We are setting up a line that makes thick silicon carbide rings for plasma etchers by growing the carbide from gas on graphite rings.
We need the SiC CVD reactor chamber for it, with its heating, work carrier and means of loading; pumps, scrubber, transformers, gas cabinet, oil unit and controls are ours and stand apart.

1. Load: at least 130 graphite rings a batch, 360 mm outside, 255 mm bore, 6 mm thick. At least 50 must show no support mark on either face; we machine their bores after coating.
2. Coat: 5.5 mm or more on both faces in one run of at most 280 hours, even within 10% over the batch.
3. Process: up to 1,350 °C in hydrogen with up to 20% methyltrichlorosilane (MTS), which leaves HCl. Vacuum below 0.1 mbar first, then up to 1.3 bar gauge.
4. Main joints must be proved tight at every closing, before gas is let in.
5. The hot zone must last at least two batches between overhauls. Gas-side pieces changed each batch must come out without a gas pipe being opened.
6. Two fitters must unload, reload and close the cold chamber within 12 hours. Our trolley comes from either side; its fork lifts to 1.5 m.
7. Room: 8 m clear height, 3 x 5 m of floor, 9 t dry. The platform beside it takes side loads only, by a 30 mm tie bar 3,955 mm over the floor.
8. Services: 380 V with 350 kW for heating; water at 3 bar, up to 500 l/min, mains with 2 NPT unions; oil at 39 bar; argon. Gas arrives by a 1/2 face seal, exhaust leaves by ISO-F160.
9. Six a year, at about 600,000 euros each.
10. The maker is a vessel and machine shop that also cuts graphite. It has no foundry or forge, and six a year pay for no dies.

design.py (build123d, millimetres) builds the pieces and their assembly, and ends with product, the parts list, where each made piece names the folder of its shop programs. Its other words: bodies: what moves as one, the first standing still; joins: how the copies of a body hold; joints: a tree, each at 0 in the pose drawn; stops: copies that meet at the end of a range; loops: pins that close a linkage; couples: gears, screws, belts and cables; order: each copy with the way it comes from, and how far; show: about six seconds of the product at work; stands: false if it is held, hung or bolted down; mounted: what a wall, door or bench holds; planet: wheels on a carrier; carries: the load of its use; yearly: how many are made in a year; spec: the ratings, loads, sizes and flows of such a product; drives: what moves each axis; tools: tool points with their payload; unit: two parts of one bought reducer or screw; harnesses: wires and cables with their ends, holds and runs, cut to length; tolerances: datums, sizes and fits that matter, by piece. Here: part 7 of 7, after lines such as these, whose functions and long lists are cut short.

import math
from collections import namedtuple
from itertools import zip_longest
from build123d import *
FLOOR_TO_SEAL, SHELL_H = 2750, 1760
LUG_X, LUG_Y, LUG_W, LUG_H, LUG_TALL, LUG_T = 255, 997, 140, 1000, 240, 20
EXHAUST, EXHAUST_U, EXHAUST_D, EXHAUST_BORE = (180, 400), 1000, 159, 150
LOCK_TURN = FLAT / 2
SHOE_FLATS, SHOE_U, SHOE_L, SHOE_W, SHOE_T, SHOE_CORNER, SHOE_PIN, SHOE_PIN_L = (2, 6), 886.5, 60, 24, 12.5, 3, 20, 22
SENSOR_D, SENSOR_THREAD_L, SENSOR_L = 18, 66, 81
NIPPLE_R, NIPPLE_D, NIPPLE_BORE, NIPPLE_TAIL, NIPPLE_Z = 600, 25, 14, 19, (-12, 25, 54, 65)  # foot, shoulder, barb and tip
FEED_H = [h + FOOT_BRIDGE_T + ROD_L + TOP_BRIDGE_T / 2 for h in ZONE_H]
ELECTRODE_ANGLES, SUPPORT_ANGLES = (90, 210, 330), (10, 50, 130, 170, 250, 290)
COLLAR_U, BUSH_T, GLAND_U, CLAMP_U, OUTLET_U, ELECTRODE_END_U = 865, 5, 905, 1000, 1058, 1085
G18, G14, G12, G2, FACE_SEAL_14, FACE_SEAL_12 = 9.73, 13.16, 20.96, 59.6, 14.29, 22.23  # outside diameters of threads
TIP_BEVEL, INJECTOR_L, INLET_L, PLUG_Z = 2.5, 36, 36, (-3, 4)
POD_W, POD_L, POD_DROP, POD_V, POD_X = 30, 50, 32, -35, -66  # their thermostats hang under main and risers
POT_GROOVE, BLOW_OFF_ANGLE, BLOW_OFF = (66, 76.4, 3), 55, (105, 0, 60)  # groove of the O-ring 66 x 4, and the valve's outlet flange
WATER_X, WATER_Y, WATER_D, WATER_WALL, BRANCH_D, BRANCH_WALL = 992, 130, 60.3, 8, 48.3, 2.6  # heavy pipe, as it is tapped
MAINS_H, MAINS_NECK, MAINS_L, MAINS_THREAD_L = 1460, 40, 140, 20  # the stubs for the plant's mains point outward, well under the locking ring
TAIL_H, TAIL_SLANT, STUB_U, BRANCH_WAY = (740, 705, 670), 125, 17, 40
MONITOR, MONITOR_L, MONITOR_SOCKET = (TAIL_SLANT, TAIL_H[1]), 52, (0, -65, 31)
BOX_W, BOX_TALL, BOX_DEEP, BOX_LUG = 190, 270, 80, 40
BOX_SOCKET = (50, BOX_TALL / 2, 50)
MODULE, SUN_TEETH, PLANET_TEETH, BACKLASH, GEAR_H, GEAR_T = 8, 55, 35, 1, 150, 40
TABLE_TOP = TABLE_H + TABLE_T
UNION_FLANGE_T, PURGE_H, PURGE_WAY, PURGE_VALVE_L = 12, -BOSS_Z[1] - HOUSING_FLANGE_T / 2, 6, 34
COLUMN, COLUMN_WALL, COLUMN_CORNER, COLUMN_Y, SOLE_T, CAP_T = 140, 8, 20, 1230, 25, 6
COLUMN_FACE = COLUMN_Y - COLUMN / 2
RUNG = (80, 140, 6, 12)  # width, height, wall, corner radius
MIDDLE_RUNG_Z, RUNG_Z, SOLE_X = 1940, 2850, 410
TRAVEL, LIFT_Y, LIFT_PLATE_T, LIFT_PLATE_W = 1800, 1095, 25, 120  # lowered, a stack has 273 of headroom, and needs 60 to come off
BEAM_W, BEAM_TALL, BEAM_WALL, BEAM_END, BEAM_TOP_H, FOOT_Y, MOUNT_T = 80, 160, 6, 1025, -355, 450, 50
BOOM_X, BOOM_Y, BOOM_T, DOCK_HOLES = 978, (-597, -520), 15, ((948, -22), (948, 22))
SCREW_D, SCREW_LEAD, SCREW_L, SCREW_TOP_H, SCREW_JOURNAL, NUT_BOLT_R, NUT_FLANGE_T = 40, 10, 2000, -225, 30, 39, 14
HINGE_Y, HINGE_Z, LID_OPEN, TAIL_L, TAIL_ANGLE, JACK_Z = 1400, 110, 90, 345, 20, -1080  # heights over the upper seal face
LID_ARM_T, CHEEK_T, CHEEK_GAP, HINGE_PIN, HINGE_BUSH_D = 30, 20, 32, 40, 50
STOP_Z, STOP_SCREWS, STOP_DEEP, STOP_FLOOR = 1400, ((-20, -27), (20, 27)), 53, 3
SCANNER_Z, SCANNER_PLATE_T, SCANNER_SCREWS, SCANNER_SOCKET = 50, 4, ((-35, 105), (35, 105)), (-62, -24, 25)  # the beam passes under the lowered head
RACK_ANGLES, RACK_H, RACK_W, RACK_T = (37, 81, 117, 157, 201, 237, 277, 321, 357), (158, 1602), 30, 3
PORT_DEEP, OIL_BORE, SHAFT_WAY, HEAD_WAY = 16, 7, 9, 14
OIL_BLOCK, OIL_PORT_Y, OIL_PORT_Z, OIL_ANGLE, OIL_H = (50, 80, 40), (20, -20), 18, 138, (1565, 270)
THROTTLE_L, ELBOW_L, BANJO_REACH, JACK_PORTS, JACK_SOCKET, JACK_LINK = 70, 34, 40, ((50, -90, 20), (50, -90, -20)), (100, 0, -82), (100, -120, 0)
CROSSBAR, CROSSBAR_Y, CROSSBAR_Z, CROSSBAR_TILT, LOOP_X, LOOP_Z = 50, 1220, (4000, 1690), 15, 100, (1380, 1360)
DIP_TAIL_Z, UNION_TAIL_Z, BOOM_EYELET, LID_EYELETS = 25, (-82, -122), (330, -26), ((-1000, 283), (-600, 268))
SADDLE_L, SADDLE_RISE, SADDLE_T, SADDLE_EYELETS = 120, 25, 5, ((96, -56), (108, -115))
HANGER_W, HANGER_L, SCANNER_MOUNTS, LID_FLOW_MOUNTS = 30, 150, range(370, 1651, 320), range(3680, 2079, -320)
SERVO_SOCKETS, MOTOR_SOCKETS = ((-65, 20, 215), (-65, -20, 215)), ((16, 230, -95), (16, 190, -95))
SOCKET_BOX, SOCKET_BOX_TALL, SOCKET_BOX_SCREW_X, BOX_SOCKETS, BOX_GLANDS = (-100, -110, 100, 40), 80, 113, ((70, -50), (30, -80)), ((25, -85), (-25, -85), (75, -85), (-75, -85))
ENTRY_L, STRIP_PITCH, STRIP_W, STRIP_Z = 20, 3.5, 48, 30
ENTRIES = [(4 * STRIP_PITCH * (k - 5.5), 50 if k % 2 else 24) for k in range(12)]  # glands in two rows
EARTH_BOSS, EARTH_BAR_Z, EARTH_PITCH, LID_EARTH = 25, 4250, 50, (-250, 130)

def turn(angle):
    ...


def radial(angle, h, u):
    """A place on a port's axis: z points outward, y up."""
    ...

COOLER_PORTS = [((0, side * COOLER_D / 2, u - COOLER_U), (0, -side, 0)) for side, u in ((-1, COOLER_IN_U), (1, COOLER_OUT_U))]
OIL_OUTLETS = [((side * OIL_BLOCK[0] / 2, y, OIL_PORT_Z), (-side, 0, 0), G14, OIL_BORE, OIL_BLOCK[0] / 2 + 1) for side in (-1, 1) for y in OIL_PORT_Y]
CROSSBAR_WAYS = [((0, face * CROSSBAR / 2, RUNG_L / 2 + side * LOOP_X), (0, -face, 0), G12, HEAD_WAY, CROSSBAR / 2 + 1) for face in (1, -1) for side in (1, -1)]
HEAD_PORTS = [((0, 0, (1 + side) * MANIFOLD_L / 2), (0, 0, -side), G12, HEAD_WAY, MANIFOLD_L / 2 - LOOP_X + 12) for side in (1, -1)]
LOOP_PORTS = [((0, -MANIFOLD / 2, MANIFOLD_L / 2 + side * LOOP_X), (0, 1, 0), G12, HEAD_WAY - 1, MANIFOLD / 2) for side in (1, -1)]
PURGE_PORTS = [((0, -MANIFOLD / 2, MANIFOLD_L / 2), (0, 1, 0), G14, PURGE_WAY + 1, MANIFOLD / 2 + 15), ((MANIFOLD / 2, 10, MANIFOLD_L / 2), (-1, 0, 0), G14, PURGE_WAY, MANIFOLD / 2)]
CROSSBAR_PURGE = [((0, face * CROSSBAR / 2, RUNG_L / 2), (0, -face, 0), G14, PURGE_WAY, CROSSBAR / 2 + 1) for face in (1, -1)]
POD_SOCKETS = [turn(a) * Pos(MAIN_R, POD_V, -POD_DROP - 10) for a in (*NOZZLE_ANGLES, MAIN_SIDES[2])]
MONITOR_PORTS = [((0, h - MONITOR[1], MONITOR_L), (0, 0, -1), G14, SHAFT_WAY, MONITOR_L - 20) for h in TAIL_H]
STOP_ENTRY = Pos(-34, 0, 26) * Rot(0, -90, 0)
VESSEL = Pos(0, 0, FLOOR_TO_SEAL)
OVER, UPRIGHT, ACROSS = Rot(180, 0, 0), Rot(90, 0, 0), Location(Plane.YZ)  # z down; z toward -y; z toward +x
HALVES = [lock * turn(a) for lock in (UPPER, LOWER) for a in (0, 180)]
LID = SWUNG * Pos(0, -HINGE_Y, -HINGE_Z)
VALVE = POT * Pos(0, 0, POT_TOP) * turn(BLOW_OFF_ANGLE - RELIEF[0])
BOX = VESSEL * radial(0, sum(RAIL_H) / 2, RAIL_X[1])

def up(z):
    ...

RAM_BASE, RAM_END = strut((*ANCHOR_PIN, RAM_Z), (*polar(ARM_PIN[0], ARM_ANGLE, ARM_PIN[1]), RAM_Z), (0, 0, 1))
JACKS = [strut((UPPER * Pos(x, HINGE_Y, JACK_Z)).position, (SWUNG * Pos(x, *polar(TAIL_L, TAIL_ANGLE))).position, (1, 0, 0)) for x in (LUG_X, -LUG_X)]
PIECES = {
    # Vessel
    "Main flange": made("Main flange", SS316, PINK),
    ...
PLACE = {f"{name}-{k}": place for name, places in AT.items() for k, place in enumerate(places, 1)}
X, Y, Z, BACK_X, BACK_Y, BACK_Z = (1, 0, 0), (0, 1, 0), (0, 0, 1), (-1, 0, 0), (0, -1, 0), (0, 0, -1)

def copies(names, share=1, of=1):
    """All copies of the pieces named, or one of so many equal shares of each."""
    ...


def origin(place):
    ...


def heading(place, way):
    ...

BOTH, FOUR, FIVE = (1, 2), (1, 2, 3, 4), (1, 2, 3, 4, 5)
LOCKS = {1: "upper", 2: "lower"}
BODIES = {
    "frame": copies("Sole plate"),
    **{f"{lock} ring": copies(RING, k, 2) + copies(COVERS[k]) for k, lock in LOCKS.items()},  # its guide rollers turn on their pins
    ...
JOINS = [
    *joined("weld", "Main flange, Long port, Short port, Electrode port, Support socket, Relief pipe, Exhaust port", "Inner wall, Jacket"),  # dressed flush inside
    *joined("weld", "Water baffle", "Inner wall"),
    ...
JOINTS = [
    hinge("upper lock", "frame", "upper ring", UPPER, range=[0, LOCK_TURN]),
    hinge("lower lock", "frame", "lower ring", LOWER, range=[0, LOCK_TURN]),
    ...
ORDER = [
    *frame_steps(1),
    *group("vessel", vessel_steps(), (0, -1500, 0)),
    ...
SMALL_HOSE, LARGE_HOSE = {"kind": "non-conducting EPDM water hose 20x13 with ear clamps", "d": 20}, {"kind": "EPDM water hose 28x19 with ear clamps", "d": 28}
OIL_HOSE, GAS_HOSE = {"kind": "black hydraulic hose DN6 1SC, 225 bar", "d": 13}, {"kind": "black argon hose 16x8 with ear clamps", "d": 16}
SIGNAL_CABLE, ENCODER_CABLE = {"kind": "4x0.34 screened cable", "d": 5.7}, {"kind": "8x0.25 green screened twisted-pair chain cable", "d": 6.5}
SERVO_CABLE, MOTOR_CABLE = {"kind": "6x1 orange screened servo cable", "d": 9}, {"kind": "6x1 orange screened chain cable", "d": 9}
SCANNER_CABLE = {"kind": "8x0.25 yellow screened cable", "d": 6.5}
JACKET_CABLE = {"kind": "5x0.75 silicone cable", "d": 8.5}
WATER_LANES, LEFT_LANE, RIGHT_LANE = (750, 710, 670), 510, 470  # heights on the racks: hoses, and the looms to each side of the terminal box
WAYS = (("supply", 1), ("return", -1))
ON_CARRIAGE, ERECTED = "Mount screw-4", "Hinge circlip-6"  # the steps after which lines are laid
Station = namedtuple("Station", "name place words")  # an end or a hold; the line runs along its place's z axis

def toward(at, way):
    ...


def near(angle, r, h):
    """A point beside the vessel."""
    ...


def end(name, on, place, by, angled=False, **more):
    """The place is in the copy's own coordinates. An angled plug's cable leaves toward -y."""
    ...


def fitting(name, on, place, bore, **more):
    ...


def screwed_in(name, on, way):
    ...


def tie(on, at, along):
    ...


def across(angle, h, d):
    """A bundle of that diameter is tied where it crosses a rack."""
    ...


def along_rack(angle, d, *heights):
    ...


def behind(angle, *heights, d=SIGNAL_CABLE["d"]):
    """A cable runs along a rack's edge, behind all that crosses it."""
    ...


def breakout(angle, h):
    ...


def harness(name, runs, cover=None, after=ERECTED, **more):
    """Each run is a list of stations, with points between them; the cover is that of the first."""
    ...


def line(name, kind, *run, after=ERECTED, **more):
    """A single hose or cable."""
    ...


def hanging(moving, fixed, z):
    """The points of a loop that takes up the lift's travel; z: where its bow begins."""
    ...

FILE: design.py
def electrode_hoses(k):
    """Water passes a lower electrode and the one above it, and goes once round the vessel; the long hoses insulate. A hose steps down a lane where another joins."""
    a, lane, d = ELECTRODE_ANGLES[k - 1], 3 - k, SMALL_HOSE["d"]
    passed = lambda angle, first: sum(angle < other < first for other in ELECTRODE_ANGLES)
    inlet = lambda n: fitting("inlet", f"Dip tube-{n}", toward((0, -9, DIP_TAIL_Z), BACK_Y), 7)
    outlet = lambda n: fitting("outlet", f"Hose tail-{n}", up(6), 9)
    racks = RACK_ANGLES[-2::-1]
    own = next(angle for angle in racks if angle < a)
    between = lambda start, stop: [across(angle, WATER_LANES[lane], d) for angle in racks if start > angle > stop]
    riser = fitting("riser", "Supply riser-1", radial(-TAIL_SLANT, TAIL_H[lane], (WATER_D - WATER_WALL) / 2), G14)
    hoses, there = [], [riser, *between(360, a)]
    if a < EXHAUST[0]:  # on its way this water cools the exhaust port
        below, above = (fitting("sleeve", "Exhaust sleeve-1", toward(*way) * up(WATER_WALL / 2) * OVER, G14) for way in COOLER_PORTS)
        round_it = [near(*point) for point in ((184, 866, 625), (171.5, 885, 490), (168, 903, 300), (173.5, 908, 205))]
        hoses = [line("Exhaust supply", SMALL_HOSE, riser, *between(360, EXHAUST[0]), *round_it, below)]
        there = [above, near(175, 925, 635), *between(EXHAUST[0], a)]
    there += [near(a + 8, 890, WATER_LANES[lane] - 10), near(a + 1, 1000, 700), near(a, 1092, 770)]
    down = [near(a, OUTLET_U - 3, FEED_H[1] - 130), *along_rack(own, d, 1090), near(a - 7.5, 866, 900), near(a - 13, 862, WATER_LANES[0] + 10)]
    back = [across(angle, WATER_LANES[passed(angle, a)], d) for angle in racks if angle < own]
    return hoses + [
        line(f"Electrodes {a} supply", SMALL_HOSE, *there, inlet(k)),
        line(f"Electrodes {a} link", SMALL_HOSE, outlet(k), inlet(k + 3)),
        line(f"Electrodes {a} return", SMALL_HOSE, outlet(k + 3), *down, near(a - 22, 862, WATER_LANES[0]), *back, screwed_in("monitor", "Flow monitor-1", MONITOR_PORTS[k - 1])),
    ]


def head_hoses(k):
    """Supply on the right, return on the left."""
    (way, side), r = WAYS[k - 1], LARGE_HOSE["d"] / 2 + 0.3
    nipple = fitting("nipple", f"Water nipple-{k}", up(NIPPLE_Z[1]), NIPPLE_BORE)
    on_lid = lambda x, y, z: (LID * Pos(side * x, y, z)).position
    arm = [tie(f"Lid arm-{k}", (x, y + 8, LID_ARM_T / 2 - side * (LID_ARM_T / 2 + r)), (1, -0.1, 0)) for x, y in LID_EYELETS]
    moving, fixed = screwed_in("manifold", "Water manifold-1", LOOP_PORTS[k - 1]), screwed_in("crossbar", "Lift crossbar-1", CROSSBAR_WAYS[-k])
    return [
        line(f"Lid {way}", LARGE_HOSE, nipple, on_lid(595, 2, 335), on_lid(480, 35, 480), on_lid(290, 170, 465), *arm, screwed_in("crossbar", "Water crossbar-1", CROSSBAR_WAYS[k - 1])),
        line(f"Lift {way}", LARGE_HOSE, moving, *hanging(moving, fixed, LOOP_Z[0]), fixed),
    ]


def carriage_hoses():
    """Shaft and bottom head lie in series, so that one flow switch watches both."""
    under = lambda *points: [(x, y, FLOOR_TO_SEAL + BEAM_TOP_H + h) for x, y, h in points]
    supply, back = (screwed_in("manifold", "Water manifold-1", way) for way in HEAD_PORTS)
    right, left = (fitting("nipple", f"Water nipple-{n}", up(NIPPLE_Z[1]), NIPPLE_BORE) for n in (3, 4))
    hanger = lambda n, hose, slope: tie(f"Hose hanger-{n}", (7 * slope, -HANGER_L - 7, SADDLE_T + hose["d"] / 2 + 0.3), (1, slope, 0))
    boom = lambda side, hose: tie("Hose boom-1", (side * BOOM_EYELET[0], (BOOM_Y[0] - BOOM_Y[1] - hose["d"]) / 2 - 0.3, BOOM_T), X)
    inlet = fitting("union", "Union housing-1", toward((0, -30, UNION_TAIL_Z[1]), BACK_Y), SHAFT_WAY)
    outlet = fitting("union", "Union housing-1", toward((30, 0, UNION_TAIL_Z[0]), X), NIPPLE_BORE)
    return [
        line("Shaft supply", SMALL_HOSE, supply, boom(1, SMALL_HOSE), *under((445, -615, -40), (430, -620, -170), (270, -620, -225), (80, -590, -265)), hanger(1, SMALL_HOSE, -0.4), inlet, after=ON_CARRIAGE),
        line("Bottom head supply", LARGE_HOSE, outlet, hanger(2, LARGE_HOSE, 0.3), *under((530, 0, -170)), right, after=ON_CARRIAGE),
        line("Bottom head return", LARGE_HOSE, back, boom(-1, LARGE_HOSE), *under((-490, -595, -30), (-585, -380, -85), (-600, -130, -90)), left, after=ON_CARRIAGE),
    ]


def purge_hoses():
    moving, fixed = screwed_in("manifold", "Water manifold-1", PURGE_PORTS[0]), screwed_in("crossbar", "Lift crossbar-1", CROSSBAR_PURGE[1])
    return [
        line("Lift argon", GAS_HOSE, moving, *hanging(moving, fixed, LOOP_Z[0]), fixed),
        line("Shaft argon", GAS_HOSE, screwed_in("manifold", "Water manifold-1", PURGE_PORTS[1]), fitting("valve", "Purge valve-1", up(PURGE_VALVE_L), 4), after=ON_CARRIAGE),
    ]


def lock_hoses(k, *lanes, to_cap, to_head):
    """Both hoses of a cylinder go round the jacket together, and part at the last rack."""
    manifold, outlets = f"Oil manifold-{(k + 1) // 2}", OIL_OUTLETS[:2] if lanes[0][0] < OIL_ANGLE else OIL_OUTLETS[2:]
    trunk = [across(*lane, 2 * OIL_HOSE["d"]) if len(lane) == 2 else near(*lane) for lane in lanes]
    a, b = (screwed_in(name, manifold, way) for name, way in zip("AB", outlets))
    banjo = lambda name, piece, long: fitting(name, f"Lock cylinder barrel-{k}", toward((0, -BANJO_REACH, long - 10), BACK_Y), 5, drawn=f"{piece}-{k}")
    runs = [[a, *trunk, *[near(*p) for p in to_cap], banjo("cap", "Oil throttle", THROTTLE_L)], [b, trunk[0]], [trunk[-1], *[near(*p) for p in to_head], banjo("head", "Oil elbow", ELBOW_L)]]
    return harness(f"Lock cylinder {k}", runs, cables=[{**OIL_HOSE, "from": "A", "to": "cap"}, {**OIL_HOSE, "from": "B", "to": "head"}])


def lid_cylinder_hoses(k):
    side = WAYS[k - 1][1]
    return [
        line(f"Lid cylinder {k} {name}", OIL_HOSE, screwed_in("manifold", "Oil manifold-3", way), (side * 180 + at[2], 1370, RUNG_Z + 130 + way[0][1]), fitting("valve", f"Lid cylinder barrel-{k}", toward(at, BACK_X), OIL_BORE))
        for name, way, at in zip("AB", OIL_OUTLETS[2 * k - 2:], JACK_PORTS)
    ]


def cores(colours, *nets):
    """One net with its amps for each pin in turn, the same at both ends; None for a pin that stays free."""
    return [[net[0], str(n), str(n), colour, net[1]] for n, (net, colour) in enumerate(zip(nets, colours.split()), 1) if net]


def motor_cores(name, amps, pair, pair_amps):
    return cores("black brown grey green-yellow white blue", *[(f"{name} {phase}", amps) for phase in "UVW"], ("PE", 0), *[(f"{name} {pair}{pole}", pair_amps) for pole in "+-"])


def encoder_cores(name, *pairs):
    return cores("white brown green yellow grey pink blue red", (f"{name} 0V", 0.15), (f"{name} 5V", 0.15), *[(f"{name} {pair}{pole}", 0.02) for pair in pairs for pole in "+-"])


def servo_cables(k):
    kinds = (("motor", SERVO_CABLE, "M17 7", motor_cores(f"Lift {k}", 4.4, "brake", 0.5)), ("encoder", ENCODER_CABLE, "M12 8", encoder_cores(f"Lift {k}", "clock", "data")))
    return [
        line(f"Lift {k} {name}", kind, end("servo", f"Lift servo-{k}", toward(socket, BACK_Z), by), end("box", f"Socket box-{k}", Pos(*at, SOCKET_BOX_TALL + 10), by), cores=nets)
        for (name, kind, by, nets), socket, at in zip(kinds, SERVO_SOCKETS, BOX_SOCKETS)
    ]


def table_cable(k, name, kind, by, nets):
    side = WAYS[k - 1][1]
    z, ((x0, y0), (x1, y1)) = SADDLE_T / 2 + side * ((SADDLE_T + kind["d"]) / 2 + 0.3), SADDLE_EYELETS
    moving, fixed = tie("Cable saddle-1", (x1 + 8, y1, z), Y), box_gland(1, k - 1)
    rise = [(x + 12 * side, y, FLOOR_TO_SEAL + BEAM_TOP_H + h) for x, y, h in ((-125, 245 + 15 * side, -245), (-40, 335, -45), (0, 470, 20))]
    return line(name, kind, end("motor", "Table motor-1", toward(MOTOR_SOCKETS[k - 1], BACK_X), by), *rise, tie("Cable saddle-1", (x0 + 7, y0 + 4, z), (1, -1.7, 0)), moving, *hanging(moving, fixed, LOOP_Z[1]), fixed, cores=nets)


def stop_cable():
    nets = cores("brown white blue black", *[(f"Stop {channel} {way}", 0.05) for channel in BOTH for way in ("out", "back")])
    return line("Stop", SIGNAL_CABLE, end("button", "Stop box-1", STOP_ENTRY * up(ENTRY_L), "lead"), (80, -COLUMN_Y - 20, STOP_Z), (40, -COLUMN_FACE + 10, STOP_Z + 110), box_gland(2, 1), cores=nets)


def on_column(post, side, d, heights):
    """Bonded tie mounts on the face that looks to the other column."""
    mounts = [PLACE[post] * Pos(side * ((COLUMN + d) / 2 + 0.3), -RUNG[0] / 2 - 7, z) for z in heights]
    return [Station(f"mount {n}", place, {"by": "glue", "on": post, "at": origin(place), "along": Z}) for n, place in enumerate(mounts, 1)]


def box_gland(box, k):
    return end("box", f"Socket box-{box}", toward((*BOX_GLANDS[k], -ENTRY_L), BACK_Z), "lead")


def scanner_cable(k):
    nets = cores("brown blue white green yellow grey pink red", ("+24V", 0.2), ("0V", 0.2), *[(f"Scanner {k} {signal} {n}", 0.05) for signal in ("safe", "field", "reset") for n in BOTH])
    holds = on_column(("Rear column-1", "Front column-1")[k - 1], -1, SCANNER_CABLE["d"], SCANNER_MOUNTS)
    plug = end("scanner", f"Area scanner-{k}", Pos(SCANNER_SOCKET) * ACROSS * OVER, "M12 8", angled=True)
    return line(f"Scanner {k}", SCANNER_CABLE, plug, *holds, box_gland(k, 2), cores=nets)


# For each gland in turn: the sensor, its socket, whether the plug is angled, and the signals on pins 2 and 4
SENSORS = {
    "upper ring": ("Lock sensor-2", up(-SENSOR_L) * OVER, False, None, "open"),
    "lower lock": ("Lock sensor-3", up(-SENSOR_L) * Rot(0, 180, 0), True, None, "locked"),
    "lower ring": ("Lock sensor-4", up(-SENSOR_L) * OVER, False, None, "open"),
    "lower pyrometer": ("Pyrometer-1", Pos(8, 0, 174), True, "mA+", "mA-"),
    "upper pyrometer": ("Pyrometer-2", Pos(8, 0, 174), True, "mA+", "mA-"),
    "gauge": ("Pressure gauge-1", up(195), True, "mA+", "mA-"),
    "thermocouple": ("Thermocouple-1", up(48) * turn(180), True, "mA+", "mA-"),
    "pressure switch": ("Pressure switch-1", up(58), False, None, "vented"),
    "upper lock": ("Lock sensor-1", up(-SENSOR_L) * OVER, False, None, "locked"),
    "lid": ("Lid cylinder barrel-1", Pos(JACK_SOCKET) * OVER, True, "open", "shut"),
    "jacket": ("Flow switch-1", up(72) * turn(-90), True, None, "flowing"),
    "electrodes": ("Flow monitor-1", Pos(MONITOR_SOCKET) * UPRIGHT, False, None, "flowing"),
}
SIGNALS = {name: [signal and f"{name} {signal}" for signal in sensor[3:]] for name, sensor in SENSORS.items()}


def sensor_plug(name):
    on, place, angled = SENSORS[name][:3]
    return end(name, on, place, "M12 4", angled, keyed="label")


def sensor_cores(signals):
    two, four = (signal and (signal, 0.02) for signal in signals)
    return cores("brown white blue black", ("+24V", 0.15), two, ("0V", 0.15), four)


def lid_switch_link():
    """The end switches of the two lid cylinders lie in series."""
    right, left = (end(f"cylinder {k}", f"Lid cylinder barrel-{k}", Pos(JACK_LINK) * UPRIGHT * turn(180 * (k - 1)), "M12 4", angled=True, keyed="label") for k in BOTH)
    sag = (right.place.position + left.place.position) / 2 - (0, 0, 40)
    return line("Lid switches", SIGNAL_CABLE, right, sag, left, cores=sensor_cores(["second cylinder open", "second cylinder shut"]))


def head_flow_cables():
    lid, bottom = (end("switch", f"Flow switch-{k}", up(72) * turn(angle), "M12 4", angled=True) for k, angle in ((2, 180), (3, 90)))
    x, y = BOX_GLANDS[3]
    bow = [(x - 98, COLUMN_Y + y + 30, MIDDLE_RUNG_Z + 60), (x - 85, COLUMN_Y + y + 15, MIDDLE_RUNG_Z - 20), (x - 40, COLUMN_Y + y, MIDDLE_RUNG_Z - 55)]
    return [
        line("Lid flow", SIGNAL_CABLE, lid, *on_column("Rear column-2", 1, SIGNAL_CABLE["d"], LID_FLOW_MOUNTS), *bow, box_gland(1, 3), cores=sensor_cores([None, "lid flowing"])),
        line("Bottom head flow", SIGNAL_CABLE, bottom, box_gland(2, 0), cores=sensor_cores([None, "bottom head flowing"])),
    ]


def box_entry(sensor):
    """A sensor's four terminals and its gland."""
    k = list(SENSORS).index(sensor)
    x, z = ENTRIES[k]
    gland = BOX * Pos(x, -(BOX_TALL + ENTRY_L) / 2, z) * UPRIGHT
    strip = end(f"X{k + 1}", "Terminal box-1", Pos(x, -STRIP_W / 2, STRIP_Z) * UPRIGHT, "ferrule", pitch=STRIP_PITCH)
    return strip, Station(f"gland {k + 1}", gland, {"by": "Terminal box-1", "at": origin(gland), "along": BACK_Z})


def sensor_line(sensor, *way):
    return line(sensor.capitalize(), SIGNAL_CABLE, *box_entry(sensor), *way, sensor_plug(sensor), cores=sensor_cores(SIGNALS[sensor]))


def sensor_loom(name, angle, trunk, *runs):
    """Each cable goes through its own gland; under the box, at that angle, they gather."""
    place = toward(near(angle, 912, 680), (-1, 0, -1))
    first = Station("gathering", place, {"at": origin(place), "along": heading(place, Z)})
    entries = {run[-1].name: box_entry(run[-1].name) for run in runs}
    cables = [{**SIGNAL_CABLE, "from": strip.name, "to": sensor, "cores": sensor_cores(SIGNALS[sensor])} for sensor, (strip, gland) in entries.items()]
    return harness(name, [[first, *trunk], *runs, *[[*entry, first] for entry in entries.values()]], "ties", cables=cables)


def sensor_looms():
    ring, probe, gauge, upper, lower = (breakout(angle, LEFT_LANE) for angle in (304, 286, 262, 252, 247))
    lock, switch = across(37, RIGHT_LANE, 12.3), breakout(52, RIGHT_LANE)
    left = sensor_loom(
        "Front sensors", -1.5,
        [*along_rack(357, 20, 570), near(350, 858, LEFT_LANE - 15), across(321, LEFT_LANE, 20), ring, probe, across(277, LEFT_LANE, 13.8), gauge, upper, lower],
        [ring, near(296.5, 858, 410), sensor_plug("lower ring")],
        [lower, across(237, LEFT_LANE - 120, 5.7), near(233.6, 860, 335), sensor_plug("lower lock")],
        [probe, *behind(277, 610, 810), near(279.5, 850, 1000), near(279.6, 858, 1120), near(277.5, 890, 1230), near(270, 925, 1310), near(263, 970, 1295), sensor_plug("thermocouple")],
        [gauge, near(251, 980, 490), near(250, 1090, 505), sensor_plug("gauge")],
        [upper, *behind(237, 650, 930), near(238.5, 880, 1010), near(233.5, 1000, 1070), near(230.5, 1240, 1140), sensor_plug("upper pyrometer")],
        [lower, near(236, 950, 440), near(231, 1100, 440), near(230.5, 1250, 490), sensor_plug("lower pyrometer")],
    )
    right = sensor_loom(
        "Rear sensors", 1,
        [*behind(357, 570, d=12.3), near(7, 855, RIGHT_LANE + 5), lock, switch],
        [lock, near(41.7, 842, RIGHT_LANE + 62), *behind(37, 650, 890, 1130, 1370), near(39.7, 850, 1460), sensor_plug("upper lock")],
        [switch, near(57.5, 925, 520), sensor_plug("pressure switch")],
        [switch, across(81, RIGHT_LANE, 5.7), near(86.5, 950, RIGHT_LANE + 20), near(84, 1220, RIGHT_LANE + 230), sensor_plug("lid")],
    )
    nets = [("+24V", "0.75 mm2 brown", 1.8), ("0V", "0.75 mm2 blue", 1.8), ("PE", "0.75 mm2 green-yellow", 0)] + [(signal, "0.5 mm2 white", 0.02) for pair in SIGNALS.values() for signal in pair if signal]
    strip = end("strip", "Terminal box-1", Pos(0, STRIP_W / 2, STRIP_Z) * UPRIGHT * OVER, "ferrule", pitch=2 * STRIP_PITCH)
    socket = end("socket", "Terminal box-1", Pos(BOX_SOCKET) * UPRIGHT * up(2), "ferrule", pitch=3)
    return [left, right, harness("Terminal box", [[strip, socket]], wires=[[net, f"strip.{n}", f"socket.{n}", wire, amps] for n, (net, wire, amps) in enumerate(nets, 1)])]


def jacket_lead(k):
    """The low-temperature contacts of all six jackets lie in series."""
    nets = cores("brown blue black grey green-yellow", ("Trace L", 0.45), ("Trace N", 0.45), *[(f"Trace warm {n}", 0.05) for n in (k, k + 1)], ("PE", 0))
    lead, plug = end("riser", f"Riser heating jacket-{k}", Pos(POD_X, 0, -POD_DROP) * OVER, "lead"), end("main", "Main heating jacket-1", POD_SOCKETS[k - 1] * OVER, "M12 power 5")
    return line(f"Trace heating {k}", JACKET_CABLE, lead, (lead.place.position + plug.place.position) / 2 - (0, 0, 95), plug, cores=nets)


def earth_strap(k, name, way_off_stud, point, way_off_bar):
    lug = lambda name, on, y, way: end(name, on, Location(Plane((0, y, EARTH_BOSS), x_dir=Z, z_dir=way)), "ring M10")
    run = [lug("stud", f"Earth stud-{k}", 0, way_off_stud), point, lug("bar", "Earth bar-1", (k - 1) * EARTH_PITCH, way_off_bar)]
    return harness(name, [run], wires=[["PE", "stud.1", "bar.1", "16 mm2 green-yellow flex"]])


HARNESSES = [
    *[hose for k in (1, 2, 3) for hose in electrode_hoses(k)],
    *[each_line for k in BOTH for each_line in head_hoses(k) + lid_cylinder_hoses(k) + servo_cables(k)],
    lock_hoses(1, (117, 1590), (98, 860, 1460), (81, 1430), to_cap=[(68, 960, 1440), (61, 1200, 1560)], to_head=[(75, 940, 1440), (75, 1130, 1560)]),
    lock_hoses(2, (157, 1590), (201, 1590), (212, 862, 1582), (237, 1430), to_cap=[(243, 960, 1430), (241, 1210, 1550)], to_head=[(248, 940, 1430), (254, 1130, 1560)]),
    lock_hoses(3, (157, 270), (182, 864, 284), (201, 350), to_cap=[(210, 980, 340), (214, 1220, 230)], to_head=[(206.5, 960, 345), (202.5, 1130, 240)]),
    lock_hoses(4, (117, 350), (81, 350), (37, 350), to_cap=[(32, 970, 345), (34, 1220, 230)], to_head=[(28, 930, 340), (21, 1130, 220)]),
    table_cable(1, "Table motor", MOTOR_CABLE, "M17 7", motor_cores("Table", 1.3, "protector", 0.02)),
    table_cable(2, "Table encoder", ENCODER_CABLE, "M12 8", encoder_cores("Table", "A", "B", "Z")),
    *purge_hoses(),
    *carriage_hoses(),
    stop_cable(),
    *[scanner_cable(k) for k in BOTH],
    *sensor_looms(),
    sensor_line("upper ring", near(-3.6, 950, 740), *along_rack(357, SIGNAL_CABLE["d"], 850, 1130, 1410), near(351, 862, 1482), near(344, 862, 1495)),
    sensor_line("jacket", near(4, 1075, 745), near(4.5, 1125, 800), near(3, 1115, 1150), near(1.5, 1115, 1430), near(2.8, 1118, 1555)),
    sensor_line("electrodes", near(5.5, 1035, 600), near(7.5, 1010, 545)),
    *head_flow_cables(),
    *[jacket_lead(k) for k in FIVE],
    lid_switch_link(),
    earth_strap(1, "Vessel earth", (-1, 2, 0), (-LUG_X - 95, LIFT_Y - 30, EARTH_BAR_Z - 130), X),
    earth_strap(2, "Lid earth", X, (-LUG_X - 85, HINGE_Y + 10, FLOOR_TO_SEAL + SHELL_H + HINGE_Z - 50), Y),
]

product = {
    "name": "SiC CVD reactor chamber",
    "yearly": 6,
    "pieces": PIECES,
    "bodies": BODIES,
    "joins": JOINS,
    "joints": JOINTS,
    "loops": [
        *[{"between": [f"lock cylinder {k} rod", f"{LOCKS[(k + 1) // 2]} ring"], "at": origin(half * RAM_END), "axis": Z} for k, half in zip(FOUR, HALVES)],
        *[{"between": [f"lid cylinder {k} rod", "lid"], "at": origin(end), "axis": X} for k, (base, end) in zip(BOTH, JACKS)],
    ],
    "couples": [
        *[{"follows": f"pole {k}", "drive": "table", "ratio": SUN_TEETH / PLANET_TEETH, "between": [f"Planet gear-{k}", "Sun gear-1"], "planet": True} for k in FIVE],
        *[{"follows": f"lift screw {k}", "drive": "lift", "ratio": -360 / SCREW_LEAD, "between": [f"Ball screw-{k}", f"Ball nut-{k}"], "unit": True} for k in BOTH],
    ],
    "stops": [
        {"joint": "lift", "at": 0, "between": ["Head flange-2", "Main flange-2"]},
        {"joint": "lift", "at": -TRAVEL, "between": ["Guide housing-1", "Lift bumper-1"]},
        {"joint": "lid", "at": LID_OPEN, "between": ["Head flange-1", "Main flange-1"]},
    ],
    "drives": [
        # Each drive but the table's is a pair, of which one is named
        # Two cylinders of 63/35 at 39 bar on arms of 1.08 m; the rating is that of locking, and unlocking they pull 17,000 N m
        # The two seals, squeezed 20%, press with 45 kN at most; on greased claws, with the ring's weight, that takes 20,700 N m to lock and 15,700 to unlock.
        *[{"joint": f"{lock} lock", "by": [f"Lock cylinder barrel-{2 * k}", f"Lock cylinder rod-{2 * k}"], "rated": 24000, "peak": 26000, "speed": 2, "brake": False} for k, lock in LOCKS.items()],
        # Two cylinders of 125/56 pull at 39 bar; the rating is that at the shut lid, and falls to 12,000 N m at the open one; load-holding valves are the brake
        {"joint": "lid", "by": ["Lid cylinder barrel-1", "Lid cylinder rod-1"], "rated": 20000, "peak": 22000, "speed": 3, "brake": True},
        # Two servos of 2.39 N m, geared in step, each through 20:1 on a lead of 10; the peak is the drives' torque limit.
        {"joint": "lift", "by": ["Lift servo-1", "Lift servo shaft-1"], "rated": 50000, "peak": 60000, "speed": 25, "brake": True},
        {"joint": "table", "by": ["Table motor-1", "Table motor output-1"], "rated": 200, "peak": 300, "speed": 54, "brake": False},
    ],
    "tools": [{"on": "Table-1", "at": origin(VESSEL * up(TABLE_TOP)), "payload_kg": 550}],  # the SiC of one batch: 410 kg on the rings, the rest on spiders, spacers and the table's cover
    "carries": [{"on": copies("Stack foot"), "newtons": 5400}],
    "tolerances": {"Slide shoe": {"features": [{"at": [SHOE_PIN / 2, 0, SHOE_PIN_L / 2], "size": "h7"}]}},
    "stands": False,
    "mounted": copies("Sole plate"),
    "order": ORDER,
    "harnesses": HARNESSES,
    "show": [
        {"move": {"lift": -TRAVEL}, "seconds": 1},
        {"move": {"table": -72}, "seconds": 0.8},
        {"move": {"lift": 0}, "seconds": 1},
        {"move": {"lower lock": LOCK_TURN, "table": -216}, "seconds": 1.4},
        {"move": {"lid": LID_OPEN}, "seconds": 1.2},
        {"move": {"upper lock": LOCK_TURN, "table": -360}, "seconds": 1},
    ],
    "spec": {
        "grams": 6400000,
        "mates": [
            ["Long port-1", "KF50 flange"],
            ["Short port-1", "KF50 flange"],
            ["Exhaust flange-1", "ISO-F160 flange"],
            ["Relief valve-1", "KF50 flange", origin(VALVE * Pos(BLOW_OFF)), heading(VALVE, X)],
            ["Injector-1", "face seal 1/4 male"],
            ["Gas inlet-1", "face seal 1/2 male"],
            *[[stub, "2 NPT"] for stub in copies("Mains stub")],
        ],
        "vacuum": copies("Inner wall, Main flange, Head flange, Inner dish"),
        "wetted": copies("Inner wall, Inner dish, Gas main, Gas riser, Exhaust port, Exhaust liner, Side felt, Roof felt, Floor felt, Table, Table cover, Hub cap, Drive shaft, Hub screw")
        + ["Injector-1", "Nozzle-1", "Heater rod-1", "Heater support-1", "Spider-1"],
        "meets": ["methyltrichlorosilane", "HCl", "H2", "Ar", "N2"],
        "mbar": 0.05,
        "bar": 1.47,
        "range_c": [20, 1500],
        "rpm": 9,
        "volts": 380,
        "watts": 300000,
        "hot": {copies("Heater rod", k, 2)[0]: 1600 for k in BOTH},  # all rods of a zone run alike
        "loads": [{"in": "Inner wall-1", "bar": 1.47}, {"in": "Jacket-1", "bar": 3}, {"joint": "table", "newton_metres": 200}],  # under vacuum the inner wall and dishes also bear 4 bar from outside
        "flows": [
            {"of": "water", "bar": 3, "in": origin(PLACE["Mains stub-1"] * up(MAINS_L - 10)), "out": origin(PLACE["Mains stub-2"] * up(MAINS_L - 10)), "bore": 20},
            {"of": "hydrogen", "bar": 1.47, "in": origin(PLACE["Gas inlet-1"] * up(INLET_L - 3)), "out": origin(PLACE["Nozzle-16"] * up(3)), "bore": 4},
        ],
    },
}
